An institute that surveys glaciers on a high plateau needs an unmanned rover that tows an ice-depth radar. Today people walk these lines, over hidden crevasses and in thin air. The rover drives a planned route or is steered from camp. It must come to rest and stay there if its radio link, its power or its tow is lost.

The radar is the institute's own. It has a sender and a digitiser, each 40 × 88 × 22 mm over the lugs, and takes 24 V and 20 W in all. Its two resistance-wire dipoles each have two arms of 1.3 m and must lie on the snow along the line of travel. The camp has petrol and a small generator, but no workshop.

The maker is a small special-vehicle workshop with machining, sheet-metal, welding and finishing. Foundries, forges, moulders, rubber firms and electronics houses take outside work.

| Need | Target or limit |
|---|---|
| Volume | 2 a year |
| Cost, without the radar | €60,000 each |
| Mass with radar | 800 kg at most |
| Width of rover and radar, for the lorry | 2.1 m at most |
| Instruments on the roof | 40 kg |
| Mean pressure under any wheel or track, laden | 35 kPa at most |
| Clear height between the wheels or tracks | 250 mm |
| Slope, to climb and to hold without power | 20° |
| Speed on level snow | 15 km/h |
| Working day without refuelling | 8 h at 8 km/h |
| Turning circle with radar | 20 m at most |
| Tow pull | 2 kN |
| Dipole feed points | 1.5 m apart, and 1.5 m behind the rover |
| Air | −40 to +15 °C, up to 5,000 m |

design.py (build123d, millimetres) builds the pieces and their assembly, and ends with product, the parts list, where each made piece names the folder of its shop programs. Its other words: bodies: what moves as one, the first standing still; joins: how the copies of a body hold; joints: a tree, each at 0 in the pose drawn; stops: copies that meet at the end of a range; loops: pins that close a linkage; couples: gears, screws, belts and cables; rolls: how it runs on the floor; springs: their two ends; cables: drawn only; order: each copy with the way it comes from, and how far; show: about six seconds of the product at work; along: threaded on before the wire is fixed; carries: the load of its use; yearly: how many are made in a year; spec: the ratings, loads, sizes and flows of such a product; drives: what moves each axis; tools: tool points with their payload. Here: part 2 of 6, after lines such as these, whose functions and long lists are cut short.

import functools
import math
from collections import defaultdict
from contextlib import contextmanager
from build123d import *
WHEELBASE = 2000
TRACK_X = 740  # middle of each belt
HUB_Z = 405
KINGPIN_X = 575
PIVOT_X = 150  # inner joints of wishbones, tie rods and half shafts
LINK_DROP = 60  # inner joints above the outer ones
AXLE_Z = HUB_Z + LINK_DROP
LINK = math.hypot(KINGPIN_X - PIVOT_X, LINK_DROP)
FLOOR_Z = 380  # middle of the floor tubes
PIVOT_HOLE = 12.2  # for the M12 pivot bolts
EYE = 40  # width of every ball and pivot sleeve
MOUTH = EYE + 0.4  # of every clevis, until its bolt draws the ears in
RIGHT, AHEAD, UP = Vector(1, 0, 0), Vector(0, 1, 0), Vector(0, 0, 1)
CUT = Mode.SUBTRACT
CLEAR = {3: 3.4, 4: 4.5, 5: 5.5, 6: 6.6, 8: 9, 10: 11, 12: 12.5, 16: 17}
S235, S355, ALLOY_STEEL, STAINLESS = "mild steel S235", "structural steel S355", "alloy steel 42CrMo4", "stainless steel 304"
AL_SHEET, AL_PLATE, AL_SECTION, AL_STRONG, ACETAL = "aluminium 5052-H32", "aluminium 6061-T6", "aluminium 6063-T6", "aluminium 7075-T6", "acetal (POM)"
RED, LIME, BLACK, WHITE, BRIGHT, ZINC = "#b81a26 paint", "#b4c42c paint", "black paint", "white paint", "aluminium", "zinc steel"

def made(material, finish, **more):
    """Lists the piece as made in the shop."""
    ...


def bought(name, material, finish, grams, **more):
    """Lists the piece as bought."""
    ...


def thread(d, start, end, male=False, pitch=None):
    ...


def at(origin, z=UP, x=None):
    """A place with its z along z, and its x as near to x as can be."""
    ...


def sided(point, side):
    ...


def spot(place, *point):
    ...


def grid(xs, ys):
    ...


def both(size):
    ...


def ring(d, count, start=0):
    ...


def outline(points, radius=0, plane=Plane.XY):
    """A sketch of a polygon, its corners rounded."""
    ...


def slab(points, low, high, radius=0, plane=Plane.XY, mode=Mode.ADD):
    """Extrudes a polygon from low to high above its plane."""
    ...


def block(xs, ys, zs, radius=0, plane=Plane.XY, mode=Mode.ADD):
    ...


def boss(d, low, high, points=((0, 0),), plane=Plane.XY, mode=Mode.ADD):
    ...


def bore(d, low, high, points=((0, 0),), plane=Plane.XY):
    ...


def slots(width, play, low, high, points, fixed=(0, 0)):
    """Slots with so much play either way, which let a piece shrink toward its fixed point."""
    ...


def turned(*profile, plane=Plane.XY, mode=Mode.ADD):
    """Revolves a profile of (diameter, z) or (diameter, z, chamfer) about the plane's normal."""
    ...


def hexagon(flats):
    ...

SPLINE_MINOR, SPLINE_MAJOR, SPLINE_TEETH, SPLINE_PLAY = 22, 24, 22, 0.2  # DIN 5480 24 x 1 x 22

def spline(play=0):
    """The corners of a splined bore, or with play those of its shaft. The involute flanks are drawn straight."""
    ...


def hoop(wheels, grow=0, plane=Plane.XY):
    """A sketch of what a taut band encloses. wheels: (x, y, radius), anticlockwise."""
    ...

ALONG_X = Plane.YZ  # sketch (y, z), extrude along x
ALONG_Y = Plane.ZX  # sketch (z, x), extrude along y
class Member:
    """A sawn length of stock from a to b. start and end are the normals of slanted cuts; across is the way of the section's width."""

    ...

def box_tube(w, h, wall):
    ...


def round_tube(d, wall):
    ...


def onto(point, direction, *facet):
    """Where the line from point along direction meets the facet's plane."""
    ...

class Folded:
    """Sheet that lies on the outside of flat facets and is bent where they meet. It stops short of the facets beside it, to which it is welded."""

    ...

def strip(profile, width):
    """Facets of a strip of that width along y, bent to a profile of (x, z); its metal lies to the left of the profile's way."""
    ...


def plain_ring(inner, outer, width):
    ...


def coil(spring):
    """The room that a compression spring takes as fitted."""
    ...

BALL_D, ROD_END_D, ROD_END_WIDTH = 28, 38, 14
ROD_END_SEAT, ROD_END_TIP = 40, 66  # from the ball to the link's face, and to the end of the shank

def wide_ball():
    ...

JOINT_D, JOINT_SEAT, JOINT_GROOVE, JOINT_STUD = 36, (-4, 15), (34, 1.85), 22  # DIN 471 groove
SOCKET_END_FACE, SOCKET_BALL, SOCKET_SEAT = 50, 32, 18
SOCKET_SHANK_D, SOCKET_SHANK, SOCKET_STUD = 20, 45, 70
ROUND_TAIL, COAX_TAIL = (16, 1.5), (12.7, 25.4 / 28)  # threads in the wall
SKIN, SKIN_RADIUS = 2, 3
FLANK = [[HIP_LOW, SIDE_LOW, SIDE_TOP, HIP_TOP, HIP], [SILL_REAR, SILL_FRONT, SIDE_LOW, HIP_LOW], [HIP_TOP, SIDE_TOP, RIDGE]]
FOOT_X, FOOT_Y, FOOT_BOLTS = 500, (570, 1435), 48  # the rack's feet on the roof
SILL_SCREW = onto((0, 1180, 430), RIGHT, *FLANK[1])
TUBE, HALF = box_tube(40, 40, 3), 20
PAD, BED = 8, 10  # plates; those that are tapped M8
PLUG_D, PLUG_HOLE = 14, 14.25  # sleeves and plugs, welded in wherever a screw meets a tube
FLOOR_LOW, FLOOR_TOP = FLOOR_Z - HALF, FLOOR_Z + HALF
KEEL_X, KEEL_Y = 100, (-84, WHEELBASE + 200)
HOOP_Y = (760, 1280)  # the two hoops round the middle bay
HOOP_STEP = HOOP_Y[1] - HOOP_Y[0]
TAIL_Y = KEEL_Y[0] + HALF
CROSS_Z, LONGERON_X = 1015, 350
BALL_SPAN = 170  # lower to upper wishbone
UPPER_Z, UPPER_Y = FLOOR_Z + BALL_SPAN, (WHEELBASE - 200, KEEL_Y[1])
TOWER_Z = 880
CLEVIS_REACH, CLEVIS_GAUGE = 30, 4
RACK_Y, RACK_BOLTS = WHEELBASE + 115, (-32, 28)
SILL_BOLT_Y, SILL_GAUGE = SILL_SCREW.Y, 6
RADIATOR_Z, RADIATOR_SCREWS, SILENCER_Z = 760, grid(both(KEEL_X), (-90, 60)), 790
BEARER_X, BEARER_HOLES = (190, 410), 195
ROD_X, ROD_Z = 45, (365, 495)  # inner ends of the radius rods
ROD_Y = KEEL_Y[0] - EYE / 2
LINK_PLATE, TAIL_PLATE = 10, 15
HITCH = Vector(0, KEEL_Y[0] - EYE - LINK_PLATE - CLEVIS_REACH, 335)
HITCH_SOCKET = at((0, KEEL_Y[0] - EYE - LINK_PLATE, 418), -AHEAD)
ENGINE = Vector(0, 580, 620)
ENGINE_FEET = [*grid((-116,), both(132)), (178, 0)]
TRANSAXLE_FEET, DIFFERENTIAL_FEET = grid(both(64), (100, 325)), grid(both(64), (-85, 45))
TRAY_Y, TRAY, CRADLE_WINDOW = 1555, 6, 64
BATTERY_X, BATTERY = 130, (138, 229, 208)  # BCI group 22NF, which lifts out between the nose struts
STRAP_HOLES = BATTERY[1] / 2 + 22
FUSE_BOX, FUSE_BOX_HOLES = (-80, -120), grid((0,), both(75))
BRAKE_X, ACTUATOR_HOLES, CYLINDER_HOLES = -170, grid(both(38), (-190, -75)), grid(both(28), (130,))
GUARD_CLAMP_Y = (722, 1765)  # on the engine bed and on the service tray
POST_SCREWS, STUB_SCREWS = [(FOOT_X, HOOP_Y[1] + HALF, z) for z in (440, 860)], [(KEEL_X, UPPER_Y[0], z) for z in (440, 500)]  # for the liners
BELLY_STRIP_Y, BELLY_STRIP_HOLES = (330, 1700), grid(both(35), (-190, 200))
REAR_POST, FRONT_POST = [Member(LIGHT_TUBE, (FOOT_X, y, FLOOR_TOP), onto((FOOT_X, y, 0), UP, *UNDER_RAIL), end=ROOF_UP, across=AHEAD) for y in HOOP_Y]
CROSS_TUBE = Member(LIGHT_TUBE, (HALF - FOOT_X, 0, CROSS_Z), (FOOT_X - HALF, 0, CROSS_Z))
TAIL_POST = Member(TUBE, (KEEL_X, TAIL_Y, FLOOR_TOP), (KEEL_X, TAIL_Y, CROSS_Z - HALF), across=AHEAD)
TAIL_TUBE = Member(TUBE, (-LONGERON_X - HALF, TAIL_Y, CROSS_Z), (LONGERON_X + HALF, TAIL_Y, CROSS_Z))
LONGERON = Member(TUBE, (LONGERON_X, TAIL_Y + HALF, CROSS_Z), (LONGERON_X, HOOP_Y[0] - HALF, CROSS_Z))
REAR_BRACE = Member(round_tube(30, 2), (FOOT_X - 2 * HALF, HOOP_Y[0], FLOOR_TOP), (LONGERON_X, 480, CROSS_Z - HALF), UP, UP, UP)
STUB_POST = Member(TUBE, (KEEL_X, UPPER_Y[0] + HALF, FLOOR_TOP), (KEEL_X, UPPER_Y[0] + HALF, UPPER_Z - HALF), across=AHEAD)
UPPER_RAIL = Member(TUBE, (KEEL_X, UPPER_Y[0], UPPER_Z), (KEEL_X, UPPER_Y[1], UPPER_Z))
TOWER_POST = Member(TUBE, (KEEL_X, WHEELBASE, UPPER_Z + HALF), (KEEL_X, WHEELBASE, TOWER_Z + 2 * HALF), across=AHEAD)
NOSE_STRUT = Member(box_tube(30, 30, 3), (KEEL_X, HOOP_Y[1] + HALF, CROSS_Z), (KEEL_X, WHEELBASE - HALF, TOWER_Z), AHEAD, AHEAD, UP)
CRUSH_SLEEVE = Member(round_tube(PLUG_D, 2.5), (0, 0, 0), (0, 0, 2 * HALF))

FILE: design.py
@made(S355, BLACK)
def make_front_post():
    with BuildPart() as part:
        FRONT_POST.saw()
        FRONT_POST.drill(PLUG_HOLE, AHEAD, *POST_SCREWS)
    return part.part


@made(S355, BLACK)
def make_cross_tube():
    with BuildPart() as part:
        CROSS_TUBE.saw()
    return part.part


@made(S355, BLACK)
def make_tail_post():
    with BuildPart() as part:
        TAIL_POST.saw()
        TAIL_POST.drill(PLUG_HOLE, AHEAD, (KEEL_X, TAIL_Y, SILENCER_Z))
    return part.part


@made(S355, BLACK)
def make_tail_tube():
    with BuildPart() as part:
        TAIL_TUBE.saw()
    return part.part


@made(S355, BLACK)
def make_longeron():
    with BuildPart() as part:
        LONGERON.saw()
    return part.part


@made(S355, BLACK)
def make_rear_brace():
    with BuildPart() as part:
        REAR_BRACE.saw()
    return part.part


@made(S355, BLACK)
def make_stub_post():
    with BuildPart() as part:
        STUB_POST.saw()
        STUB_POST.drill(PLUG_HOLE, AHEAD, *STUB_SCREWS)
    return part.part


@made(S355, BLACK)
def make_upper_rail():
    with BuildPart() as part:
        UPPER_RAIL.saw()
    return part.part


@made(S355, BLACK)
def make_tower_post():
    with BuildPart() as part:
        TOWER_POST.saw()
        TOWER_POST.drill(PLUG_HOLE, AHEAD, *[(x, WHEELBASE, RADIATOR_Z + z) for x, z in RADIATOR_SCREWS if x > 0])
    return part.part


@made(S355, BLACK)
def make_nose_strut():
    with BuildPart() as part:
        NOSE_STRUT.saw()
    return part.part


@made(S355, BLACK)
def make_crush_sleeve():
    with BuildPart() as part:
        CRUSH_SLEEVE.saw()
    return part.part


def tapped_bar(d, length, screw, depth):
    with BuildPart() as part:
        boss(d, -length, 0)
        bore(screw, -depth, 0)
    return part.part


@made(S355, BLACK)
def make_tapped_plug():
    return tapped_bar(PLUG_D, 2 * HALF, 6, 14)


CLEVIS_BACK, CLEVIS_WIDTH = CLEVIS_GAUGE - CLEVIS_REACH, 32
CLEVIS = Folded(strip([(MOUTH / 2, CLEVIS_WIDTH / 2), (MOUTH / 2, CLEVIS_BACK), (-MOUTH / 2, CLEVIS_BACK), (-MOUTH / 2, CLEVIS_WIDTH / 2)], CLEVIS_WIDTH), CLEVIS_GAUGE, CLEVIS_GAUGE)


def clevis():
    """The bolt lies along x; the mouth opens toward z. It is welded on over a jig block, and then drilled in line with its fellow."""
    with BuildPart() as part:
        CLEVIS.fold()
        bore(PIVOT_HOLE, *both(EYE), plane=ALONG_X)
    return part.part


@made(S235, BLACK)
def make_clevis():
    return clevis()


@made(S235, LIME, folder="clevis")
def make_arm_clevis():
    return clevis()


@made(S355, BLACK)
def make_tail_plate():
    with BuildPart() as part:
        block(both(KEEL_X - HALF), (ROD_Z[0] - 25, ROD_Z[1] + 40), (0, TAIL_PLATE), 3)
        block(both(ROD_X + 5), (ROD_Z[0] + 28, ROD_Z[1] - 28), (0, TAIL_PLATE), 20, mode=CUT)
        bore(12, 0, TAIL_PLATE, grid(both(ROD_X), ROD_Z))
    return part.part


@made(S355, BLACK)
def make_link_plate():
    low, high, waist = HITCH.Z - 30, ROD_Z[1] + 22, sum(ROD_Z) / 2
    with BuildPart() as part:
        half = [(ROD_X + 22, low), (ROD_X + 26, ROD_Z[0]), (ROD_X, waist), (ROD_X + 26, high)]
        slab(half + [(-x, z) for x, z in half[::-1]], 0, LINK_PLATE, 15)
        bore(CLEAR[12], 0, LINK_PLATE, grid(both(ROD_X), ROD_Z))
        bore(ROUND_TAIL[0], 0, LINK_PLATE, [(0, HITCH_SOCKET.position.Z)])
    return part.part


def belly_holes(strip_y, row):
    return [(x, strip_y + y) for x, y in BELLY_STRIP_HOLES[row::2]]


@made(S355, BLACK)
def make_transaxle_cradle():
    with BuildPart() as part:
        block(both(KEEL_X - HALF), (70, 560), (0, BED), 3)
        for window in ((165, 300), (355, 505)):
            block(both(CRADLE_WINDOW), window, (0, BED), 20, mode=CUT)
        bore(8, 0, BED, TRANSAXLE_FEET + belly_holes(BELLY_STRIP_Y[0], 0) + belly_holes(BELLY_STRIP_Y[0], 1))
    return part.part


@made(S355, BLACK)
def make_differential_cradle():
    strip_y = BELLY_STRIP_Y[1] - WHEELBASE
    with BuildPart() as part:
        block(both(KEEL_X - HALF), (-515, 70), (0, BED), 3)
        for window in ((-465, -125), (-60, 22)):
            block(both(CRADLE_WINDOW), window, (0, BED), 20, mode=CUT)
        bore(8, 0, BED, DIFFERENTIAL_FEET + belly_holes(strip_y, 0) + belly_holes(strip_y, 1))
    return part.part


@made(S355, BLACK)
def make_engine_bed():
    with BuildPart() as part:
        slab([(-145, -162), (-95, -162), (-60, -142), (125, -142), (218, 0), (125, 158), (-145, 158)], 0, BED, 20)
        block(both(72), (-110, 125), (0, BED), 20, mode=CUT)
        bore(10, 0, BED, ENGINE_FEET)
        bore(8, 0, BED, [(0, GUARD_CLAMP_Y[0] - ENGINE.Y)])
    return part.part


BELLY_HOLES = 140


@made(S355, BLACK)
def make_bearer():
    with BuildPart() as part:
        block(both(HALF), both(HOOP_STEP / 2 - HALF), (0, BED))
        block(both(10), both(BELLY_HOLES - 20), (0, BED), 8, mode=CUT)
        bore(8, 0, BED, grid((0,), both(BEARER_HOLES) + both(BELLY_HOLES)))
    return part.part


def shifted(points, x=0, y=0):
    return [(u + x, v + y) for u, v in points]


@made(S355, BLACK)
def make_service_tray():
    with BuildPart() as part:
        slab([(-225, -225), (130, -225), (205, -130), (205, 130), (130, 225), (-130, 225), (-225, 160)], 0, TRAY, 25)
        for window in (((-72, 55), (0, 190)), ((-40, 55), (-200, -30))):
            block(*window, (0, TRAY), 20, mode=CUT)
        bore(6, 0, TRAY, grid((BATTERY_X,), both(STRAP_HOLES)) + shifted(FUSE_BOX_HOLES, *FUSE_BOX) + shifted(ACTUATOR_HOLES + CYLINDER_HOLES, BRAKE_X))
        bore(8, 0, TRAY, [(0, GUARD_CLAMP_Y[1] - TRAY_Y)])
    return part.part


BELLY, BELLY_RECESS = 10, 5
BELLY_PLAY = 5  # the polyethylene slides under its washers as it shrinks in the cold
BELLY_PLATE_HOLES = grid(both(BEARER_X[0]) + both(BEARER_X[1]), both(BELLY_HOLES))


def belly(half_width, half_length, sliding, held=()):
    """It shrinks toward its held screws or, without any, toward its middle."""
    with BuildPart() as part:
        block(both(half_width), both(half_length), (0, BELLY), 25)
        for d, floor in ((CLEAR[8], 0), (26, BELLY - BELLY_RECESS)):
            slots(d, BELLY_PLAY, floor, BELLY, sliding, (0, held[0][1] if held else 0))
            if held:
                bore(d, floor, BELLY, held)
    return part.part


@made("HDPE", "black plastic")
def make_belly_plate():
    return belly(FOOT_X - 25, HOOP_STEP / 2 + HALF, BELLY_PLATE_HOLES)


@made("HDPE", "black plastic")
def make_belly_strip():
    return belly(KEEL_X + 15, 360, BELLY_STRIP_HOLES[::2], BELLY_STRIP_HOLES[1::2])


def sill_bracket_sheet(side):
    ys = (SILL_BOLT_Y - 20, SILL_BOLT_Y + 20)
    heel, toe = [[onto((0, y, z), RIGHT, *FLANK[1]) for y in ys] for z in (FLOOR_TOP, SILL_SCREW.Z + 16)]
    inner = [Vector(FOOT_X - 16, y, FLOOR_TOP) for y in ys]
    return Folded([[inner[0], *heel, inner[1]], [heel[0], *toe, heel[1]]], SILL_GAUGE, SILL_GAUGE, side=side)


def sill_bracket(side):
    sheet = sill_bracket_sheet(side)
    with BuildPart() as part:
        sheet.fold()
        sheet.pierce(0, CLEAR[8], Vector(side * FOOT_X, SILL_BOLT_Y, FLOOR_TOP))
        sheet.pierce(1, 6, sided(SILL_SCREW, side))
    return part.part


@made(S235, BLACK)
def make_left_sill_bracket():
    return sill_bracket(-1)


@made(S235, BLACK)
def make_right_sill_bracket():
    return sill_bracket(1)


def liner_sheet(side):
    """Keeps the snow that a front belt throws off the battery and the brake."""
    rear, front = HOOP_Y[1] + HALF, UPPER_Y[0] - SKIN
    tops = [Vector(p) for p in ((FOOT_X + HALF, rear, 900), (FOOT_X - 25, rear, 900), (255, 1420, 900), (255, 1730, 760), (KEEL_X + 25, front, 530), (KEEL_X - 15, front, 530))]
    feet = [Vector(p.X, p.Y, FLOOR_TOP + TRAY + 2) for p in tops]
    return Folded([[*feet[k:k + 2], tops[k + 1], tops[k]] for k in range(len(tops) - 1)], SKIN, SKIN_RADIUS, side=side)


def liner(side):
    sheet = liner_sheet(side)
    with BuildPart() as part:
        sheet.fold()
        for facet, screws in ((0, POST_SCREWS), (-1, STUB_SCREWS)):
            sheet.pierce(facet, CLEAR[6], *[sided(p, side) for p in screws])
    return part.part


@made(AL_SHEET, BLACK)
def make_left_liner():
    return liner(-1)


@made(AL_SHEET, BLACK)
def make_right_liner():
    return liner(1)


# ---------------------------------------------------------------- Suspension links

WISHBONE_SPREAD, BAR, LEG_D, LEG_GAP = 160, 30, 25, 19
SLEEVE_D, BUSH_D, EYE_BAR, EYE_HALF = 22, 25, 32, 18  # a tight M12, 38 kN, puts 150 MPa in the sleeve and 160 on the ears
EYE_FLOAT = 2  # the rear eye locates a wishbone; the front one may sit so far either way on its sleeve
APEX_REACH = 70
APEX = LINK - APEX_REACH  # the wishbone lies along x from its pivot axis
GUSSET_X, GUSSET = 317, 8
WISHBONE_LEG = Member(round_tube(LEG_D, 3), (EYE_BAR / 2, WISHBONE_SPREAD, 0), (APEX, LEG_GAP, 0), RIGHT, RIGHT, AHEAD)
LEG_LINE = (WISHBONE_LEG.b - WISHBONE_LEG.a).normalized()
WISHBONE_TIE_AT, WISHBONE_TIE_RISE = 30, 4  # along the leg from its eye, and above its middle, clear of the rack's end at full lock
WISHBONE_NODE = WISHBONE_LEG.a + LEG_LINE * WISHBONE_TIE_AT
WISHBONE_TIE = Member(round_tube(16, 1.5), *[(WISHBONE_NODE.X, y, WISHBONE_TIE_RISE) for y in both(WISHBONE_NODE.Y - 5)])
TIE_NOTCHES = [WISHBONE_TIE.place().inverse() * Rot(X=turn) * at(WISHBONE_NODE, LEG_LINE) for turn in (180, 0)]
ARM_Z, ARM_TUBE = FLOOR_Z, box_tube(40, 60, 3)
ARM_PIVOT = Vector(370, HOOP_Y[0] - HALF - CLEVIS_REACH, ARM_Z)
ARM_HEAD, ARM_KNEE, ARM_END = ARM_PIVOT - AHEAD * (ROD_END_SEAT + BAR), Vector(515, 122, ARM_Z), Vector(KINGPIN_X + 22, 80, ARM_Z)
ARM_LINE = (ARM_KNEE - ARM_HEAD).normalized()
ARM_ACROSS = UP.cross(ARM_LINE)
ELBOW_LINE, KNEE_PLATE = (ARM_END - ARM_KNEE).normalized(), 5
ARM_MITRE = (ARM_LINE + ELBOW_LINE).normalized()
MITRE_SLANT = 1 / ARM_MITRE.dot(ARM_LINE)
TRAILING_ARM = Member(ARM_TUBE, ARM_HEAD, ARM_KNEE - ARM_LINE * (KNEE_PLATE / 2 * MITRE_SLANT), AHEAD, ARM_MITRE, RIGHT)
ARM_ELBOW = Member(ARM_TUBE, ARM_KNEE + ELBOW_LINE * (KNEE_PLATE / 2 * MITRE_SLANT), ARM_END, ARM_MITRE, RIGHT, AHEAD)
CARRIER_BACK, CARRIER_ROD, CARRIER_ROD_OUT = -64, 65, 47
ROD_SPAN = Vector(KINGPIN_X + CARRIER_ROD_OUT - ROD_X, CARRIER_BACK - EYE / 2 - ROD_Y, HUB_Z - CARRIER_ROD - ROD_Z[0])
SHANK_DEPTH = 32
STEERING_OUT = 35  # the steering arms splay: at full lock the inner track turns 26.8 degrees, the outer 23.6
ARM_WEB, ARM_WEB_START = (250, 34, 5), 190


@made(S355, LIME)
def make_wishbone_leg():
    with BuildPart() as part:
        WISHBONE_LEG.saw()
    return part.part


@made(S355, LIME)
def make_wishbone_tie():  # closes the triangle, so that the legs can't spread at the floating eye
    with BuildPart() as part:
        WISHBONE_TIE.saw()
        for notch in TIE_NOTCHES:
            bore(LEG_D, *both(LEG_D), plane=Plane(notch))
    return part.part


@made(S355, LIME)
def make_trailing_arm():
    with BuildPart() as part:
        TRAILING_ARM.saw()
    return part.part


@made(S355, LIME)
def make_knee_plate():  # a bulkhead, welded through in the arm's mitre, keeps both tubes square; its hole vents the elbow
    with BuildPart() as part:
        block(both(ARM_TUBE["h"] / 2), both(ARM_TUBE["w"] / 2 * MITRE_SLANT), both(KNEE_PLATE / 2), ARM_TUBE["r"])
        bore(6, *both(KNEE_PLATE / 2))
    return part.part


@made(S355, LIME)
def make_arm_elbow():
    with BuildPart() as part:
        ARM_ELBOW.saw()
    return part.part


@made(S355, LIME)
def make_arm_web():
    length, height, gauge = ARM_WEB
    with BuildPart() as part:
        slab([(0, 0), (length, 0), (length, height), (60, height), (0, 6)], *both(gauge / 2), 2)
        for x in (65, 125, 185):
            block((x, x + 45), (9, height - 9), both(gauge), 7, mode=CUT)
    return part.part


def pivot_eye(half_length):
    with BuildPart() as part:
        block(both(EYE_BAR / 2), both(EYE_BAR / 2), both(half_length))
        bore(BUSH_D, *both(EYE / 2))
    return part.part


@made(S355, LIME)
def make_wishbone_eye():
    return pivot_eye(EYE_HALF)


@made(S355, LIME)
def make_floating_eye():
    return pivot_eye(EYE_HALF - EYE_FLOAT)


@made(ACETAL, "black plastic")
def make_pivot_bush():  # one from each side; the clevis shuts in the flange, which takes the thrust
    end, seat = EYE / 2 - 0.25, BUSH_D + 0.08
    with BuildPart() as part:
        turned((SLEEVE_D, -end), (EYE_BAR - 1, -end), (EYE_BAR - 1, -EYE_HALF), (seat, -EYE_HALF), (seat, -1 - EYE_FLOAT, 0.5), (SLEEVE_D, -1 - EYE_FLOAT))
    return part.part


@made("stainless steel 303", "stainless steel")
def make_pivot_sleeve():
    with BuildPart() as part:
        turned((PIVOT_HOLE, -EYE / 2), (SLEEVE_D - 0.2, -EYE / 2, 0.3), (SLEEVE_D - 0.2, EYE / 2, 0.3), (PIVOT_HOLE, EYE / 2))
    return part.part


def shank_block(width, height):
    """A welded-on block, tapped M16 for a rod end."""
    with BuildPart() as part:
        block(both(width / 2), both(height / 2), (0, BAR))
        bore(16, 0, BAR)
    return part.part


@made(S355, LIME)
def make_wishbone_apex():
    """Houses the ball joint. The ball is at the origin, and z points away from the knuckle."""
    with BuildPart() as part:
        extrude(hoop([(0, 0, 25), (22 - APEX_REACH, 30, 5), (2 - APEX_REACH, 33, 2), (2 - APEX_REACH, -33, 2), (22 - APEX_REACH, -30, 5)]), BAR / 2, both=True)
        block((20 - APEX_REACH, 40), both(40), (-BAR, JOINT_SEAT[0]), mode=CUT)
        turned((0, JOINT_SEAT[0]), (JOINT_D + 1, JOINT_SEAT[0]), (JOINT_D, JOINT_SEAT[0] + 0.5), (JOINT_D, BAR), (0, BAR), mode=CUT)
    return part.part


@made(S355, LIME)
def make_arm_head():
    return shank_block(50, 65)


@made(S355, LIME)
def make_wishbone_gusset():
    def leg(x):
        return WISHBONE_SPREAD + (LEG_GAP - WISHBONE_SPREAD) * (GUSSET_X + x - EYE_BAR / 2) / (APEX - EYE_BAR / 2) + 4
    with BuildPart() as part:
        slab([(-30, -leg(-30)), (30, -leg(30)), (30, leg(30)), (-30, leg(-30))], 0, GUSSET, 4)
    return part.part


LINK_ROD_D, ROD_WALL, BUNG, BUNG_SPIGOT = 28, 2, 30, 6
RADIUS_ROD = Member(round_tube(LINK_ROD_D, ROD_WALL), (0, 0, BUNG), (0, 0, ROD_SPAN.length - 2 * ROD_END_SEAT - BUNG))


@made(S355, LIME)
def make_radius_rod():
    with BuildPart() as part:
        RADIUS_ROD.saw()
    return part.part


@made(S355, LIME)
def make_rod_bung():
    """The tapered end of a radius rod, welded into its tube."""
    spigot = LINK_ROD_D - 2 * ROD_WALL - 0.4
    with BuildPart() as part:
        turned((16, -BUNG_SPIGOT), (spigot, -BUNG_SPIGOT, 0.5), (spigot, 0), (LINK_ROD_D, 0), (LINK_ROD_D, 10), (23, BUNG), (16, BUNG))
    return part.part


@made(AL_STRONG, BLACK)
def make_tie_rod():
    length = math.hypot(KINGPIN_X + STEERING_OUT - PIVOT_X, LINK_DROP) - 2 * ROD_END_SEAT
    with BuildPart() as part:
        boss(LINK_ROD_D, 0, length)
        bore(16, 0, SHANK_DEPTH)
        bore(16, length - SHANK_DEPTH, length)
    return part.part


# ---------------------------------------------------------------- Coil-over dampers: z runs from each part's own eye toward the other

def wishbone_place(side, z):
    out = Vector(side * (KINGPIN_X - PIVOT_X), 0, -LINK_DROP)
    return at((side * PIVOT_X, WHEELBASE, z), out.cross(AHEAD) * side, out)


DAMPER_D, PISTON, TOP_SEAT, SPRING_BORE = 48, 20, 75, 68


class Damper:
    def __init__(self, top, foot, bump, droop, wire, coils, preload):
        self.top, self.foot, self.bump, self.droop = top, foot, bump, droop
        self.length, self.low_seat = (top - foot).length, round(bump) + 15
        self.tube = round(self.length - self.low_seat - bump - 25)
        fitted = round(self.length - TOP_SEAT - self.low_seat)
        self.spring = {"wire": wire, "outer": SPRING_BORE + 2 * wire, "active_coils": coils, "fitted_length": fitted, "free_length": fitted + preload}

    def eye(self):
        boss(ROD_END_D - 2, *both(ROD_END_WIDTH / 2), plane=ALONG_X)
        Sphere(BALL_D / 2 + 0.05, rotation=(0, 90, 0), mode=CUT)

    def body(self):
        with BuildPart() as part:
            turned((0, 15), (13, 15), (13, 22), (DAMPER_D, 42), (DAMPER_D, 100), (DAMPER_D - 2, 101), (DAMPER_D - 2, self.tube), (0, self.tube))
            self.eye()
            bore(40.1, self.tube - 2 * PISTON - self.droop - self.bump, self.tube - PISTON)
            bore(16.1, self.tube - PISTON, self.tube)
        return part.part

    def rod(self):
        piston, seat, pilot = self.length - self.tube + PISTON + self.droop, self.spring["outer"], SPRING_BORE - 2
        with BuildPart() as part:
            turned((0, 15), (13, 15), (13, 22), (26, 34), (26, self.low_seat - 12), (seat, self.low_seat - 4), (seat, self.low_seat), (pilot, self.low_seat),
                   (pilot, self.low_seat + 10), (16, self.low_seat + 10), (16, piston), (40, piston), (40, piston + PISTON), (0, piston + PISTON))
            self.eye()
        return part.part


FRONT_DAMPER = Damper(Vector(PIVOT_X, WHEELBASE, TOWER_Z), spot(wishbone_place(1, UPPER_Z), GUSSET_X, 0, LEG_D / 2 + GUSSET + CLEVIS_REACH), 69.1, 42.5, 12, 10, 58)
REAR_DAMPER = Damper(Vector(LONGERON_X, 400, CROSS_Z - HALF - CLEVIS_REACH), ARM_KNEE - ARM_LINE * 30 + UP * (30 + CLEVIS_REACH), 84.5, 53, 11, 13, 78)
FRONT_COILOVER, REAR_COILOVER = "coil-over damper, 110 stroke, with bump and rebound stops", "coil-over damper, 140 stroke, with bump and rebound stops"
PRELOAD_THREAD, RING_THREAD = [thread(DAMPER_D, (0, 0, 42), (0, 0, 100), True, 1.5)], [thread(DAMPER_D, (0, 0, -8), (0, 0, 12), pitch=1.5)]


@bought(FRONT_COILOVER, "steel", "steel", 1700, threads=PRELOAD_THREAD)
def make_front_damper_body():
    return FRONT_DAMPER.body()


@bought(FRONT_COILOVER, "steel", "chrome", 800)
def make_front_damper_rod():
    return FRONT_DAMPER.rod()


@bought(FRONT_COILOVER, "steel", "steel", 65)
def make_front_damper_ball():
    return wide_ball()


@bought(REAR_COILOVER, "steel", "dark grey paint", 2300, threads=PRELOAD_THREAD)
def make_rear_damper_body():
    return REAR_DAMPER.body()


@bought(REAR_COILOVER, "steel", "chrome", 950)
def make_rear_damper_rod():
    return REAR_DAMPER.rod()


@bought(REAR_COILOVER, "steel", "steel", 65)
def make_rear_damper_ball():
    return wide_ball()


@bought("spring perch M48x1.5 with locking screw", "aluminium", BRIGHT, 170, threads=RING_THREAD)
def make_preload_ring():  # sets the ride height
    with BuildPart() as part:
        turned((DAMPER_D, -8), (SPRING_BORE - 1, -8, 1), (SPRING_BORE - 1, 0), (96, 0), (96, 12), (DAMPER_D, 12))
        bore(8, 0, 12, ring(96, 6))
    return part.part


# ---------------------------------------------------------------- Hubs: z runs outboard from the kingpin, y up, and on the right x forward

WEB = (30, 79)
HUB_BEARING, HUB_BEARING_Z = (35, 64, 37), 34  # double-row wheel bearing DAC 35 x 64 x 37
BEARING_SEAT, JOURNAL = HUB_BEARING[1] - 0.06, HUB_BEARING[0] + 0.02
CLIP_Z, CLIP_D, CLIP_GROOVE = HUB_BEARING_Z + HUB_BEARING[2], 67, 2.15  # DIN 472 groove, under a lip of 5.85
HUB_FACE, HUB_FLANGE_D, HUB_PILOT = WEB[1] + 12, 130, 50
LUGS = ring(110, 4, 45)  # wheel face 4 x 110
DISC_D, DISC = 190, 4
EAR, EAR_END, STEERING_ARM = 24, -18, RACK_Y - WHEELBASE
EAR_TOP = (BALL_SPAN - EYE) / 2
ANCHOR = (0, -130)  # ball of the pitch rod
ANCHOR_TAB = [(22, ANCHOR[1] - 24), (-22, ANCHOR[1] - 24)]
CALIPER_SCREWS = grid((105,), both(21))
# The brake fluid reaches the caliper by a steel union through the web, so that the hose ends inboard of the belt's edge
CALIPER_INLET, INLET_THREAD, UNION_HEAD = (70, 40), 8, (6, 20)
FRONT_SENSOR, REAR_SENSOR = (75, -22), (-5, -78)
ARM_SCREWS = [(46, 48), (86, 22), (28, -62)]


def hub_seat(caliper_side, sensor):
    """What the knuckle and the rear carrier share."""
    bore(56, *WEB)
    bore(BEARING_SEAT, HUB_BEARING_Z, WEB[1])
    bore(CLIP_D, CLIP_Z, CLIP_Z + CLIP_GROOVE)
    turned((0, WEB[1] - 0.5), (BEARING_SEAT, WEB[1] - 0.5), (BEARING_SEAT + 1, WEB[1]), (0, WEB[1]), mode=CUT)
    bore(SOCKET_SHANK_D, *WEB, [ANCHOR])
    bore(8, WEB[1] - 20, WEB[1], [(caliper_side * x, y) for x, y in CALIPER_SCREWS])
    bore(CLEAR[10], *WEB, [(caliper_side * CALIPER_INLET[0], CALIPER_INLET[1])])
    bore(12, *WEB, [sensor])


def knuckle(side):
    tip, root = STEERING_ARM + 22, STEERING_ARM - 28
    arm = [(root, EAR / 2), (tip, EAR / 2), (tip, -EAR / 2), (root + 10, -EAR / 2)]
    shape = [(-45, EAR_TOP), (45, EAR_TOP), *arm, (85, -45), (45, -EAR_TOP), *ANCHOR_TAB, (-45, -EAR_TOP), (-116, -34), (-116, 34)]
    with BuildPart() as part:
        slab(shape, *WEB, 10)
        for x, half, ys, z in ((0, 18, (EAR_TOP - EAR, EAR_TOP), 0), (0, 18, (-EAR_TOP, EAR - EAR_TOP), 0), (STEERING_ARM, 15, both(EAR / 2), STEERING_OUT)):
            block((x - half, x + half), ys, (z + EAR_END, WEB[0]), 4)
        bore(16, *both(EAR_TOP), plane=ALONG_Y)
        bore(12, *both(EAR / 2), [(STEERING_OUT, STEERING_ARM)], ALONG_Y)
        hub_seat(-1, FRONT_SENSOR)
        if side < 0:
            mirror(about=Plane.YZ, mode=Mode.REPLACE)
    return part.part


def carrier(side):
    shape = [(CARRIER_BACK, 84), (30, 84), (116, 34), (116, -56), (45, -84), *ANCHOR_TAB, (-30, -88), (CARRIER_BACK, -82)]
    with BuildPart() as part:
        slab(shape, *WEB, 10)
        hub_seat(1, REAR_SENSOR)
        bore(12, CARRIER_BACK, CARRIER_BACK + 26, grid(both(CARRIER_ROD), (CARRIER_ROD_OUT,)), ALONG_X)
        bore(12, WEB[0], WEB[0] + 22, ARM_SCREWS)
        if side < 0:
            mirror(about=Plane.YZ, mode=Mode.REPLACE)
    return part.part


@made(AL_PLATE, BLACK)
def make_left_knuckle():
    return knuckle(-1)


@made(AL_PLATE, BLACK)
def make_right_knuckle():
    return knuckle(1)


@made(AL_PLATE, BLACK)
def make_left_carrier():
    return carrier(-1)


@made(AL_PLATE, BLACK)
def make_right_carrier():
    return carrier(1)


@made(S355, LIME)
def make_arm_plate():
    with BuildPart() as part:
        slab([(28, 66), (60, 66), (114, 34), (114, -62), (45, -79), (12, -79), (12, -46), (42, -25), (42, 20), (28, 38)], *both(PAD / 2), 6)
        bore(CLEAR[12], *both(PAD / 2), [*ARM_SCREWS, CALIPER_INLET])
    return part.part


WHEEL_BEARING = "sealed double-row wheel bearing DAC35640037"


@bought(WHEEL_BEARING, "steel", "steel", 250)
def make_hub_bearing_outer():
    return plain_ring(50.1, *HUB_BEARING[1:])


@bought(WHEEL_BEARING, "steel", "steel", 200)
def make_hub_bearing_inner():
    return plain_ring(HUB_BEARING[0], 50, HUB_BEARING[2])


def circlip(groove, thickness):
    with BuildPart() as part:
        boss(groove, 0, thickness)
        bore(groove - 9, 0, thickness)
        block((0, groove), both(7), (0, thickness), mode=CUT)
    return part.part


@bought("DIN 472 circlip 64 x 2", "spring steel", "blackened steel", 11, flexible=True)
def make_circlip():
    return circlip(CLIP_D, 2)


@made(ALLOY_STEEL, ZINC)
def make_hub():
    nose = HUB_BEARING_Z + 2
    with BuildPart() as part:
        turned((0, nose), (JOURNAL, nose, 1), (JOURNAL, CLIP_Z), (46, CLIP_Z), (46, HUB_FACE - 10), (HUB_FLANGE_D, HUB_FACE - 10), (HUB_FLANGE_D, HUB_FACE),
               (HUB_PILOT - 0.1, HUB_FACE), (HUB_PILOT - 0.1, HUB_FACE + 8, 1), (0, HUB_FACE + 8))
        slab(spline(), nose, HUB_FACE + 8, mode=CUT)
        bore(10, HUB_FACE - 10, HUB_FACE, LUGS)
    return part.part


@made("stainless steel 420", "stainless steel")
def make_brake_disc():
    with BuildPart() as part:
        boss(DISC_D, 0, DISC)
        bore(HUB_PILOT + 0.2, 0, DISC)
        bore(CLEAR[10], 0, DISC, LUGS)
        bore(12, 0, DISC, ring(156, 18))  # counted by the speed sensor
    return part.part


CALIPER_DEPTH, CALIPER_PORTS = 30, grid(CALIPER_INLET[:1], both(CALIPER_INLET[1]))  # the upper port takes the union, and the lower one comes plugged


@bought("hydraulic twin-piston brake caliper for a 190 x 4 disc, either hand, two M10x1 ports at the back", "aluminium", "dark grey paint", 450,
        threads=[thread(10, (*p, 0), (*p, INLET_THREAD), pitch=1) for p in CALIPER_PORTS])
def make_caliper():
    with BuildPart() as part:
        block((69, 116), both(31), (0, CALIPER_DEPTH), 10)
        for x, y in CALIPER_PORTS:
            extrude(hoop([(x, y, 9), (x + 14, y / 2, 9)]), INLET_THREAD + 2, dir=UP)
        bore(DISC_D + 4, HUB_FACE - WEB[1] - 0.4, HUB_FACE - WEB[1] + DISC + 0.4)
        boss(26, CALIPER_DEPTH, CALIPER_DEPTH + 5, [(84, 0)])
        bore(CLEAR[8], 0, CALIPER_DEPTH, CALIPER_SCREWS)
        bore(10, 0, INLET_THREAD, CALIPER_PORTS)
    return part.part


UNION_TIP = WEB[1] + INLET_THREAD


@bought("long brake union M10x1, 67 under its hexagon, seating at its tip", "steel", ZINC, 50, threads=[thread(10, (0, 0, UNION_TIP - 14), (0, 0, UNION_TIP), True, 1)])
def make_brake_union():
    with BuildPart() as part:
        turned((0, UNION_HEAD[1]), (10, UNION_HEAD[1]), (10, UNION_TIP, 0.5), (0, UNION_TIP))
        slab(hexagon(14), *UNION_HEAD)
        bore(3, UNION_HEAD[0], UNION_TIP)
    return part.part


@bought("Hall wheel speed sensor M12x1, 12 V 15 mA", "stainless steel", "black plastic", 35, threads=[thread(12, (0, 0, WEB[0]), (0, 0, HUB_FACE - 3), True, 1)])
def make_speed_sensor():
    with BuildPart() as part:
        turned((0, WEB[0] - 6), (15, WEB[0] - 6), (15, WEB[0]), (12, WEB[0]), (12, HUB_FACE - 1.5, 1), (0, HUB_FACE - 1.5))
    return part.part


# ---------------------------------------------------------------- Half shafts: each joint's centre is its part's origin

HALF_SHAFT = "CV half shaft, 430 between joints, plunging, cold-rated boots"
BELL_R, CAGE_R, RACE_R = 34, 26, 21
SPOOL_HALF, PIN_X = 76, 63


def bell():
    Sphere(BELL_R)
    block(both(40), both(40), (-40, -8), mode=CUT)
    Sphere(CAGE_R + 0.05, mode=CUT)


def race_and_boot(length):
    """The inner race on its shaft, under a bellows."""
    folds = [(d, 26 + 6 * k) for k, d in enumerate((68, 54, 60, 44, 50, 34, 38, 26))]
    turned((72, 4), (76, 4), *folds, (0, 68), (0, 36), (26, 36), (56, 24))
    Sphere(RACE_R)
    boss(22, 0, length)


@bought(HALF_SHAFT, "steel", "blackened steel", 850)
def make_inner_joint():
    with BuildPart() as part:
        boss(36, 20, PIVOT_X - SPOOL_HALF)
        slab(spline(SPLINE_PLAY), PIVOT_X - SPOOL_HALF, PIVOT_X - SPOOL_HALF + 36)
        bell()
        bore(8, -20, 20, [(PIVOT_X - PIN_X, 0)], ALONG_Y)
    return part.part


@bought(HALF_SHAFT, "steel", "blackened steel", 710, threads=[thread(16, (0, 0, HUB_FACE + 3), (0, 0, HUB_FACE + 28), True)])
def make_outer_joint():
    with BuildPart() as part:
        boss(44, 20, HUB_BEARING_Z)
        slab(spline(SPLINE_PLAY), HUB_BEARING_Z, HUB_FACE + 3)
        boss(16, HUB_FACE + 3, HUB_FACE + 28)
        bell()
    return part.part


@bought(HALF_SHAFT, "steel", "steel", 90)
def make_joint_cage():
    with BuildPart() as part:
        Sphere(CAGE_R)
        Sphere(RACE_R + 0.05, mode=CUT)
        block(both(30), both(30), both(8), mode=Mode.INTERSECT)
    return part.part


@bought(HALF_SHAFT, "steel", "black rubber", 1300)
def make_inner_shaft():
    with BuildPart() as part:
        race_and_boot(100)
        boss(30, 70, 210)
        bore(22.1, 100, 210)
    return part.part


@bought(HALF_SHAFT, "steel", "black rubber", 1500)
def make_outer_shaft():
    with BuildPart() as part:
        race_and_boot(round(LINK) - 125)
    return part.part


# ---------------------------------------------------------------- Track units: x runs from the hub toward the far idler, y up, z across the belt

BELT_WIDTH, CARCASS, TREAD = 270, 10, 20
SPROCKET_R, SPROCKET_WIDTH, TEETH = 138, 30, 15
IDLER_R, ROAD_R, WHEEL_WIDTH = 115, 62.5, 38
ROAD_Y = ROAD_R + CARCASS + TREAD - HUB_Z
CORD = CARCASS / 2  # the belt keeps its length at its cords
LUG_PITCH = 2 * math.pi * (SPROCKET_R + CORD) / TEETH  # the far idlers stand where the rear belt is 43 pitches long, and the front one 40

DRIVE_LUG, GUIDE_LUG, GUIDE_ROW = (26, 14, 20), (30, 14, 14), (86, 106)  # root, tip, height
PLATE, PLATE_GAP = 12, 60  # the outer plate bears 180 MPa when the track slides sideways
PLATE_FACE = PLATE_GAP / 2 + PLATE
BELT_Z = TRACK_X - KINGPIN_X
WHEEL_INSERT, INSERT_RING, INSERT_COLLAR = (17, 47, 31), 17, 9.8  # UR203 insert bearing, its outer ring, and the long end of its inner ring, which bears on the plate
SPIDER_SCREWS, SPROCKET_SCREWS, CAP_SCREWS = ring(66, 6, 30), ring(180, 6), ring(92, 6)
SPIDER, DRIVER_D = 10, 20  # a steel spider drives the sprocket by six sleeves
DRIVER_PLAY, DRIVER_LENGTH = 1, SPROCKET_WIDTH + 0.2  # the sleeves run in radial slots, which keep the sprocket centred as it shrinks in the cold
HOUSING_PILOT, HOUSING_D, HOUSING_LENGTH = 76, 106, 40
HOUSING_LIP = HOUSING_LENGTH - HUB_BEARING[2]  # the track frame hangs on a second wheel bearing
AXLE_D, WHEEL_THREAD, JACK_REACH, JACK_PLATE, JACK_SCREW, TENON = 25, 28, 92, 12, 110, 20
IDLER_TRAVEL = (-65, 15)  # right back, 2 short of the last road wheel, the 2576 rear belt needs 2553 to lift its drive lugs over the wheels
# The front idler runs back 58, as far as the pitch rod's tip, and its belt goes on from 55
# The rear unit hangs 140 ahead of the middle of its road wheels. Its long spring presses with 1790 N against the short one's 210, which bears the tail down
# with 205 N m; with the unit's own weight that shares the corner's 1.75 kN evenly among the three pairs
PITCH_SPRING = {"wire": 3.6, "outer": 40, "active_coils": 7, "fitted_length": 82, "free_length": 124}
LONG_PITCH_SPRING = {"wire": 8, "outer": 48, "active_coils": 16, "fitted_length": 205, "free_length": 249}
PITCH_STROKE, BUFFER = 34, 20
SLEEVE_FLANGE, SLEEVE_BORE, TRUNNION, TRUNNION_BORE = 4, 16.5, 30, 16.25
PIVOT_D, PIVOT_LENGTH, PIVOT_WASHER = 25, PLATE + 0.3, 8  # of the trunnion, which bears 8 kN when the track stands on its far idler
PIVOT_JOURNAL, PITCH_ROD_START, PITCH_ROD_NUT = PIVOT_D - 0.2, 28, 23
JAM_NUT = 8  # a thin nut locks the pitch rod in its socket, and the near stop sleeve bears on it


def spring_span(spring):
    """From the trunnion's middle to the back of the spring's stop sleeve."""
    return TRUNNION / 2 + spring["fitted_length"] + SLEEVE_FLANGE


TRUNNION_X = SOCKET_END_FACE + JAM_NUT + spring_span(PITCH_SPRING)


class Track:
    def __init__(self, toward, near, far, road, far_spring, crown, lobe, windows, low_windows):
        self.toward, self.near, self.far, self.road, self.windows, self.low_windows = toward, near, far, [(x, ROAD_Y) for x in road], windows, low_windows
        self.spring, self.crown, self.lobe, self.span = far_spring, crown, lobe, spring_span(far_spring)
        self.wheels = [(0, 0, SPROCKET_R), (*near, IDLER_R), (*self.road[0], ROAD_R), (*self.road[-1], ROAD_R), (*far, IDLER_R)]

    def belt(self):
        path = hoop(self.wheels, CORD).wire()
        count = round(path.length / LUG_PITCH)
        top = path.param_at_point((0, SPROCKET_R + CORD, 0))
        rows = []
        for k in range(count):
            point, along = path.position_at((top + k / count) % 1), path.tangent_at((top + k / count) % 1)
            along *= math.copysign(1, (point - (0, -150)).cross(along).Z)
            rows.append((point - along.cross(UP) * CORD, along, along.cross(UP)))

        def sections(root, tip, base, height, shift, z):
            shape = [(-root / 2, base), (root / 2, base), (tip / 2, height), (-tip / 2, height)]
            return [Wire.make_polygon([p + t * (u + shift) + n * v + UP * z for u, v in shape]) for p, t, n in rows]

        def lugs(root, tip, base, height, shift, *spans):
            for low, high in spans:
                extrude([Face(wire) for wire in sections(root, tip, base, height, shift, low)], high - low, dir=UP)

        edge, crest = BELT_WIDTH / 2, CARCASS + TREAD
        with BuildPart() as part:
            extrude(hoop(self.wheels, CARCASS), edge, both=True)
            extrude(hoop(self.wheels), edge, both=True, mode=CUT)
            lugs(26, 14, CARCASS - 4, crest, 6, both(52))
            for s in (-1, 1):  # the outer bars fall away to the belt's edges
                stations = [sections(26, 14 + fall / 2, CARCASS - 4, crest - fall, -6, s * z) for z, fall in ((58, 0), (100, 0), (edge, TREAD - 3))]
                add([Solid.make_loft(wires, ruled=True) for wires in zip(*stations)])
            lugs(*DRIVE_LUG[:2], 1, -DRIVE_LUG[2], 0, both(25))
            lugs(*GUIDE_LUG[:2], 1, -GUIDE_LUG[2], 0, GUIDE_ROW, (-GUIDE_ROW[1], -GUIDE_ROW[0]))
            block((self.near[0], self.far[0]), (-HUB_Z - TREAD, -HUB_Z), both(edge), mode=CUT)  # the ground flattens the corners of the bars that roll onto it
        return part.part

    def plate(self, outer):
        (nx, ny), (fx, fy), tx, sole = self.near, self.far, TRUNNION_X, ROAD_Y - 26
        lower = [(fx - 110, fy + 50), (fx + 42, fy + 28), (fx + 42, fy - 26), (self.road[-1][0] + 25, sole), (self.road[0][0] - 25, sole), (nx - 32, ny - 20), (nx - 24, ny + 34)]
        upper = self.crown if outer else [(-95, -160), (tx - 64, -160), (tx - 24, -100), (tx + 41, -100)]
        with BuildPart() as part:
            slab(upper + lower, *both(PLATE / 2), 20)
            if outer:
                slab(self.lobe, *both(PLATE / 2), 15)
            for window in self.low_windows + self.windows * outer:
                slab(window, *both(PLATE / 2), 10, mode=CUT)
            bore(WHEEL_INSERT[0] + 0.3, *both(PLATE / 2), [self.near, *self.road])
            with BuildSketch():
                with Locations((fx - JACK_REACH, fy)):
                    Rectangle(JACK_PLATE + 0.3, TENON + 0.3)
                with Locations((fx + sum(IDLER_TRAVEL) / 2, fy)):
                    SlotCenterToCenter(IDLER_TRAVEL[1] - IDLER_TRAVEL[0], WHEEL_INSERT[0] + 0.3)
            extrude(amount=PLATE, both=True, mode=CUT)
            if outer:
                bore(HOUSING_PILOT + 0.3, *both(PLATE / 2))
                bore(6, *both(PLATE / 2), CAP_SCREWS)
            else:
                bore(PIVOT_D, *both(PLATE / 2), [(tx, ANCHOR[1])])
        return part.part


PLATE_HEAD = [(-95, -30), (-58, 66), (56, 66)]  # round the main bearing
REAR_TRACK = Track(-1, (-245, -240), (575, -255), (-60, 140, 340), LONG_PITCH_SPRING,
                   [(-160, -140), *PLATE_HEAD, (215, -45)], [(-60, -15), (-182, -60), (-190, -112), (-110, -108)],
                   [[(-60, -75), (-120, -160), (0, -160)], [(0, -75), (120, -75), (65, -160)], [(170, -80), (112, -160), (335, -160), (225, -90)]],
                   [[(-165, -200), (20, -200), (-75, -275)], [(70, -200), (0, -290), (125, -270)], [(135, -195), (305, -195), (230, -300)], [(350, -205), (305, -275), (440, -250)]])
FRONT_TRACK = Track(1, (-315, -257), (417, -225), (-130, 75), PITCH_SPRING,
                    [*PLATE_HEAD, (150, -45)], [(85, -12), (245, -57), (245, -108), (190, -108)],
                    [[(-70, -75), (-170, -160), (-10, -160)], [(0, -75), (120, -75), (65, -160)], [(160, -100), (112, -160), (235, -160)]],
                    [[(-225, -235), (-60, -195), (-115, -280)], [(-15, -200), (-70, -300), (45, -285)], [(50, -195), (285, -185), (135, -280)]])


@bought("rubber track belt 270 wide, cord and rod reinforced, 43 lugs at 59.9", "rubber", "black rubber", 17400)
def make_rear_belt():
    return REAR_TRACK.belt()


@bought("rubber track belt 270 wide, cord and rod reinforced, 40 lugs at 59.9", "rubber", "black rubber", 16000)
def make_front_belt():
    return FRONT_TRACK.belt()


@made(AL_STRONG, BRIGHT)
def make_rear_outer_plate():
    return REAR_TRACK.plate(True)


@made(AL_STRONG, BRIGHT)
def make_rear_inner_plate():
    return REAR_TRACK.plate(False)


@made(AL_STRONG, BRIGHT)
def make_front_outer_plate():
    return FRONT_TRACK.plate(True)


@made(AL_STRONG, BRIGHT)
def make_front_inner_plate():
    return FRONT_TRACK.plate(False)


@made("HDPE", "black plastic")
def make_sprocket():
    root, tip, height = DRIVE_LUG
    floor, rim = SPROCKET_R - height - 3, SPROCKET_R + 10
    gap = outline([(floor, -tip / 2 - 2), (rim, -root / 2 - 7), (rim, root / 2 + 7), (floor, tip / 2 + 2)], 5)
    with BuildPart() as part:
        with BuildSketch():
            Circle(SPROCKET_R)
            with PolarLocations(0, TEETH, 90):
                add(gap, mode=CUT)
        extrude(amount=SPROCKET_WIDTH)
        bore(140, 0, SPROCKET_WIDTH)
        slots(DRIVER_D, DRIVER_PLAY, 0, SPROCKET_WIDTH, SPROCKET_SCREWS)
    return part.part


AXLE_FACE, SPROCKET_Z, HOUSING_Z = HUB_FACE + DISC, BELT_Z - SPROCKET_WIDTH / 2, BELT_Z + PLATE_GAP / 2
AXLE_FLANGE, AXLE_END, AXLE_RECESS, AXLE_THREAD = AXLE_FACE + 11, HOUSING_Z + HOUSING_LENGTH - 0.5, 30, 34
AXLE_PILOT = 45


@made(ALLOY_STEEL, ZINC)
def make_main_axle():  # a ring spanner reaches the four wheel bolts beside its barrel, so the track unit comes off whole
    shoulder, seat, barrel, pilot = HOUSING_Z + HOUSING_LIP, SPROCKET_Z - SPIDER, 84, AXLE_PILOT - 0.1
    with BuildPart() as part:
        turned((HUB_PILOT, AXLE_FACE, 0.5), (HUB_FLANGE_D, AXLE_FACE), (HUB_FLANGE_D, AXLE_FLANGE), (barrel, AXLE_FLANGE), (barrel, seat), (pilot, seat), (pilot, shoulder, 1),
               (JOURNAL, shoulder), (JOURNAL, AXLE_END, 1), (0, AXLE_END), (0, AXLE_FACE + AXLE_RECESS), (40, AXLE_FACE + AXLE_RECESS), (40, AXLE_FACE + 10), (HUB_PILOT, AXLE_FACE + 10))
        bore(CLEAR[10], AXLE_FACE, AXLE_FLANGE, LUGS)
        bore(10, seat - 18, seat, SPIDER_SCREWS)
        bore(16, AXLE_END - AXLE_THREAD, AXLE_END)
    return part.part


@made(S355, BLACK)
def make_sprocket_spider():
    reach = Vector(SPROCKET_SCREWS[0]).length
    with BuildPart() as part:
        with BuildSketch() as star:
            Circle(52)
            with PolarLocations(reach / 2, len(SPROCKET_SCREWS)):
                SlotCenterToCenter(reach, 32)
            fillet([v for v in star.vertices() if Vector(v).length < 53], 8)
        extrude(amount=SPIDER)
        bore(AXLE_PILOT + 0.2, 0, SPIDER)
        bore(CLEAR[10], 0, SPIDER, SPIDER_SCREWS)
        bore(10, 0, SPIDER, SPROCKET_SCREWS)
    return part.part


DRIVER_BORE, DRIVER_FLANGE = 10.5, 3


@made(ALLOY_STEEL, ZINC)
def make_drive_sleeve():  # its tip is clamped on the spider, and its flange keeps the sprocket on
    with BuildPart() as part:
        turned((DRIVER_BORE, -DRIVER_FLANGE), (29, -DRIVER_FLANGE), (29, 0), (DRIVER_D - 0.1, 0), (DRIVER_D - 0.1, DRIVER_LENGTH, 0.5), (DRIVER_BORE, DRIVER_LENGTH))
    return part.part


@made(AL_PLATE, BRIGHT)
def make_bearing_housing():
    with BuildPart() as part:
        turned((56, 0), (HOUSING_PILOT, 0, 1), (HOUSING_PILOT, PLATE), (HOUSING_D, PLATE), (HOUSING_D, HOUSING_LENGTH), (BEARING_SEAT, HOUSING_LENGTH, 0.5),
               (BEARING_SEAT, HOUSING_LIP), (56, HOUSING_LIP))
        bore(CLEAR[6], PLATE, HOUSING_LENGTH, CAP_SCREWS)
    return part.part


CAP_FLANGE, CAP_HOLLOW, CAP_HEIGHT, AXLE_WASHER = 6, 22, 25, 10


@made(AL_PLATE, BRIGHT)
def make_bearing_cap():
    with BuildPart() as part:
        turned((56, 0), (HOUSING_D, 0), (HOUSING_D, CAP_FLANGE, 1), (68, CAP_FLANGE), (68, CAP_HEIGHT, 4), (0, CAP_HEIGHT), (0, CAP_HOLLOW), (56, CAP_HOLLOW))
        bore(CLEAR[6], 0, CAP_FLANGE, CAP_SCREWS)
    return part.part


@made(ALLOY_STEEL, ZINC)
def make_axle_washer():  # an M16 bolt clamps the bearing's two inner rings with 72 kN, as at the hub; a side slide pries with 13
    return plain_ring(CLEAR[16], 46, AXLE_WASHER)


# The guide lugs push a wheel toward its plate: onto the flange of its metal hub, whose shoulder bears on the bearing, so that neither circlip takes that load
WHEEL_GAP, WHEEL_POCKET = 2, 28  # the gap is to the plate, and z runs away from it
WHEEL_BORE, WHEEL_FLANGE_D, WHEEL_FLANGE, WHEEL_HUB = 55, 86, 4, 44
WHEEL_SEAT, WHEEL_BEARING_Z = WHEEL_INSERT[1] - 0.04, INSERT_COLLAR - WHEEL_GAP
WHEEL_GROOVE = (49.5, WHEEL_BEARING_Z - 1.85, WHEEL_BEARING_Z)  # DIN 472
WHEEL_HUB_GROOVE = (52, WHEEL_WIDTH, WHEEL_WIDTH + 2.15)  # DIN 471


@made(AL_PLATE, "black aluminium")
def make_wheel_hub():
    sleeve, shoulder, (groove, low, high) = WHEEL_BORE + 0.08, WHEEL_BEARING_Z + INSERT_RING, WHEEL_HUB_GROOVE
    with BuildPart() as part:
        turned((WHEEL_SEAT, 0, 0.5), (WHEEL_FLANGE_D, 0), (WHEEL_FLANGE_D, WHEEL_FLANGE), (sleeve, WHEEL_FLANGE), (sleeve, low), (groove, low), (groove, high), (sleeve, high),
               (sleeve, WHEEL_HUB, 1), (42, WHEEL_HUB), (42, shoulder), (WHEEL_SEAT, shoulder))
        bore(*WHEEL_GROOVE)
    return part.part


def wheel(radius, spokes):
    with BuildPart() as part:
        boss(2 * radius, 0, WHEEL_WIDTH)
        chamfer(part.edges().sort_by(Axis.Z)[-1], 2)
        bore(WHEEL_BORE, 0, WHEEL_WIDTH)
        bore(WHEEL_FLANGE_D + 2, 0, WHEEL_FLANGE)
        with BuildSketch(Plane.XY.offset(WHEEL_WIDTH)) as pockets:
            Circle(radius - 12)
            Circle(WHEEL_BORE / 2 + 8, mode=CUT)
            with PolarLocations(radius / 2, spokes):
                Rectangle(radius, 10, mode=CUT)
            fillet(pockets.vertices(), 5)
        extrude(amount=-WHEEL_POCKET, mode=CUT)
    return part.part


@made("HDPE", "black plastic")
def make_idler():
    return wheel(IDLER_R, 6)


@made("HDPE", "black plastic")
def make_road_wheel():
    return wheel(ROAD_R, 5)


@bought("DIN 472 circlip 47 x 1.75", "spring steel", "blackened steel", 7, flexible=True)
def make_wheel_circlip():
    return circlip(WHEEL_GROOVE[0], 1.75)


@bought("DIN 471 circlip 55 x 2", "spring steel", "blackened steel", 11, flexible=True)
def make_hub_circlip():
    return circlip(WHEEL_HUB_GROOVE[0] + 9, 2)


INSERT_BEARING = "sealed insert ball bearing UR203, 17 x 47 x 31"


@bought(INSERT_BEARING, "steel", "steel", 85)
def make_wheel_bearing_outer():
    return plain_ring(30.1, WHEEL_INSERT[1], INSERT_RING)


@bought(INSERT_BEARING, "steel", "steel", 95)
def make_wheel_bearing_inner():
    return plain_ring(WHEEL_INSERT[0], 30, WHEEL_INSERT[2])


@made(ALLOY_STEEL, ZINC)
def make_wheel_axle():
    end, journal = PLATE_FACE + WHEEL_INSERT[2] - 1, WHEEL_INSERT[0] - 0.02
    with BuildPart() as part:
        turned((0, -end), (journal, -end, 0.5), (journal, -PLATE_GAP / 2), (AXLE_D, -PLATE_GAP / 2), (AXLE_D, PLATE_GAP / 2), (journal, PLATE_GAP / 2), (journal, end, 0.5), (0, end))
        bore(10, end - WHEEL_THREAD, end)
        bore(10, -end, WHEEL_THREAD - end)
    return part.part


@made(S355, ZINC)
def make_jack_plate():  # its tenons sit in both side plates
    with BuildPart() as part:
        block(both(PLATE_GAP / 2 - 0.1), both(18), both(JACK_PLATE / 2))
        block(both(PLATE_FACE - 0.5), both(TENON / 2), both(JACK_PLATE / 2), 2)
        bore(10, *both(JACK_PLATE))
    return part.part


TRUNNION_FACE = BELT_Z - PLATE_FACE - WEB[1] - SOCKET_SEAT - 0.2


@made("phosphor bronze", "bronze")
def make_trunnion():  # block and journal are one; its shoulder and the washer take the overhang on the plate's faces
    end = TRUNNION_FACE + PIVOT_LENGTH
    with BuildPart() as part:
        block(both(TRUNNION / 2), both(25), (TRUNNION_FACE - 50, TRUNNION_FACE))
        turned((0, TRUNNION_FACE), (PIVOT_JOURNAL, TRUNNION_FACE), (PIVOT_JOURNAL, end, 0.5), (0, end))
        bore(TRUNNION_BORE, *both(TRUNNION), plane=ALONG_X)
        bore(12, end - 20, end)
    return part.part


@made(S355, ZINC)
def make_trunnion_washer():
    return plain_ring(CLEAR[12], 50, PIVOT_WASHER)


def pitch_bar(track):
    """M16 at both ends."""
    with BuildPart() as part:
        boss(16, 0, TRUNNION_X + track.span + PITCH_ROD_NUT - PITCH_ROD_START)
    return part.part


def stop_sleeve(track):
    end = SLEEVE_FLANGE + track.spring["fitted_length"] - PITCH_STROKE - BUFFER
    flange = track.spring["outer"] - 2
    with BuildPart() as part:
        turned((SLEEVE_BORE, 0), (flange, 0), (flange, SLEEVE_FLANGE), (29, SLEEVE_FLANGE), (29, end, 0.5), (SLEEVE_BORE, end))
    return part.part


@made(STAINLESS, "stainless steel")
def make_pitch_rod():
    return pitch_bar(FRONT_TRACK)


@made(STAINLESS, "stainless steel")
def make_long_pitch_rod():
    return pitch_bar(REAR_TRACK)


@made(AL_PLATE, BRIGHT)
def make_stop_sleeve():
    return stop_sleeve(FRONT_TRACK)


@made(AL_PLATE, BRIGHT)
def make_long_stop_sleeve():
    return stop_sleeve(REAR_TRACK)


@made("spring steel", BLACK)
def make_pitch_spring():
    return coil(PITCH_SPRING)


@made("spring steel", BLACK)
def make_long_pitch_spring():
    return coil(LONG_PITCH_SPRING)


@bought("polyurethane buffer 28 x 20 for a 16 rod, 90 Shore A, 5 kN at 6 of squeeze", "TPU", "black plastic", 10)
def make_pitch_buffer():  # its bore is 3% under the rod, which it grips
    return plain_ring(15.5, 28, BUFFER)


@made("spring steel", "#d8d8dc paint")
def make_front_spring():
    return coil(FRONT_DAMPER.spring)


@made("spring steel", "#d8d8dc paint")
def make_rear_spring():
    return coil(REAR_DAMPER.spring)


# ---------------------------------------------------------------- Engine, variator and gearing

ENGINE_UNIT = "petrol engine, 600 cm3 liquid-cooled twin with balance shaft, 35 kW 55 N m, with electronic throttle, starter motor and 12 V 70 A alternator"
MOUNT_HEIGHT, FOOT = 40, 12
BOX_MOUNT, ENGINE_MOUNT = (40, 8, 8, 11), (50, 10, 9, 16)  # diameter, thread, stud, socket
ENGINE_SOLE = FLOOR_TOP + BED + MOUNT_HEIGHT - ENGINE.Z
# The engine stands on rubber; a link to the transaxle takes the variator's pull of 1.8 kN and keeps its centres
TIE_ON_ENGINE, TIE_LENGTH, TIE_HEIGHT, TIE_THREAD = Vector(-150, -150, 10), 150, 30, 24
TIE_ON_AXLE = ENGINE + TIE_ON_ENGINE - (0, TIE_LENGTH, AXLE_Z)
HEAD_Y, PORT_Z, PORT_SCREWS, AIR_BOX_SCREWS = 90, 300, 34, 115
INPUT = Vector(0, 260, AXLE_Z + 80)  # the transaxle's input shaft
PULLEY_X, PULLEY_WIDTH, DRIVE_R, DRIVEN_R = -180, 80, 45, 110
BACK_X, COVER_X = -173, (-176, -282)  # the variator's back plate and cover
INPUT_ON_ENGINE = ((INPUT - ENGINE).Y, (INPUT - ENGINE).Z)
COVER_POSTS, BACK_SCREWS = [(-135, -60), (-145, -5)], [(-110, -26), (-168, -40)]
COVER_WHEELS = [(0, 0, 102), (*INPUT_ON_ENGINE, 137)]
LOW_RATIO, FINAL_RATIO = 5.4, 3.6
STUB_D, STUB_LENGTH = 25, 36
PROP_Y = (435, WHEELBASE - 125)
PARKING_Y, PARKING_D, PARKING_LENGTH, PARKING_FLANGE, PARKING_SCREWS = 353, 165, 76, 16, ring(145, 3)
CASE_SOLE = FLOOR_LOW + BED - AXLE_Z
TRANSAXLE = "transaxle gearbox, low, high and reverse, with differential and 12 V 5 A actuators for range and lock"
DIFFERENTIAL = "front bevel gearbox 3.6:1 with differential and a 12 V 3 A actuator: free, driven or locked"
PULLEY_END = PULLEY_X - PULLEY_WIDTH + 7
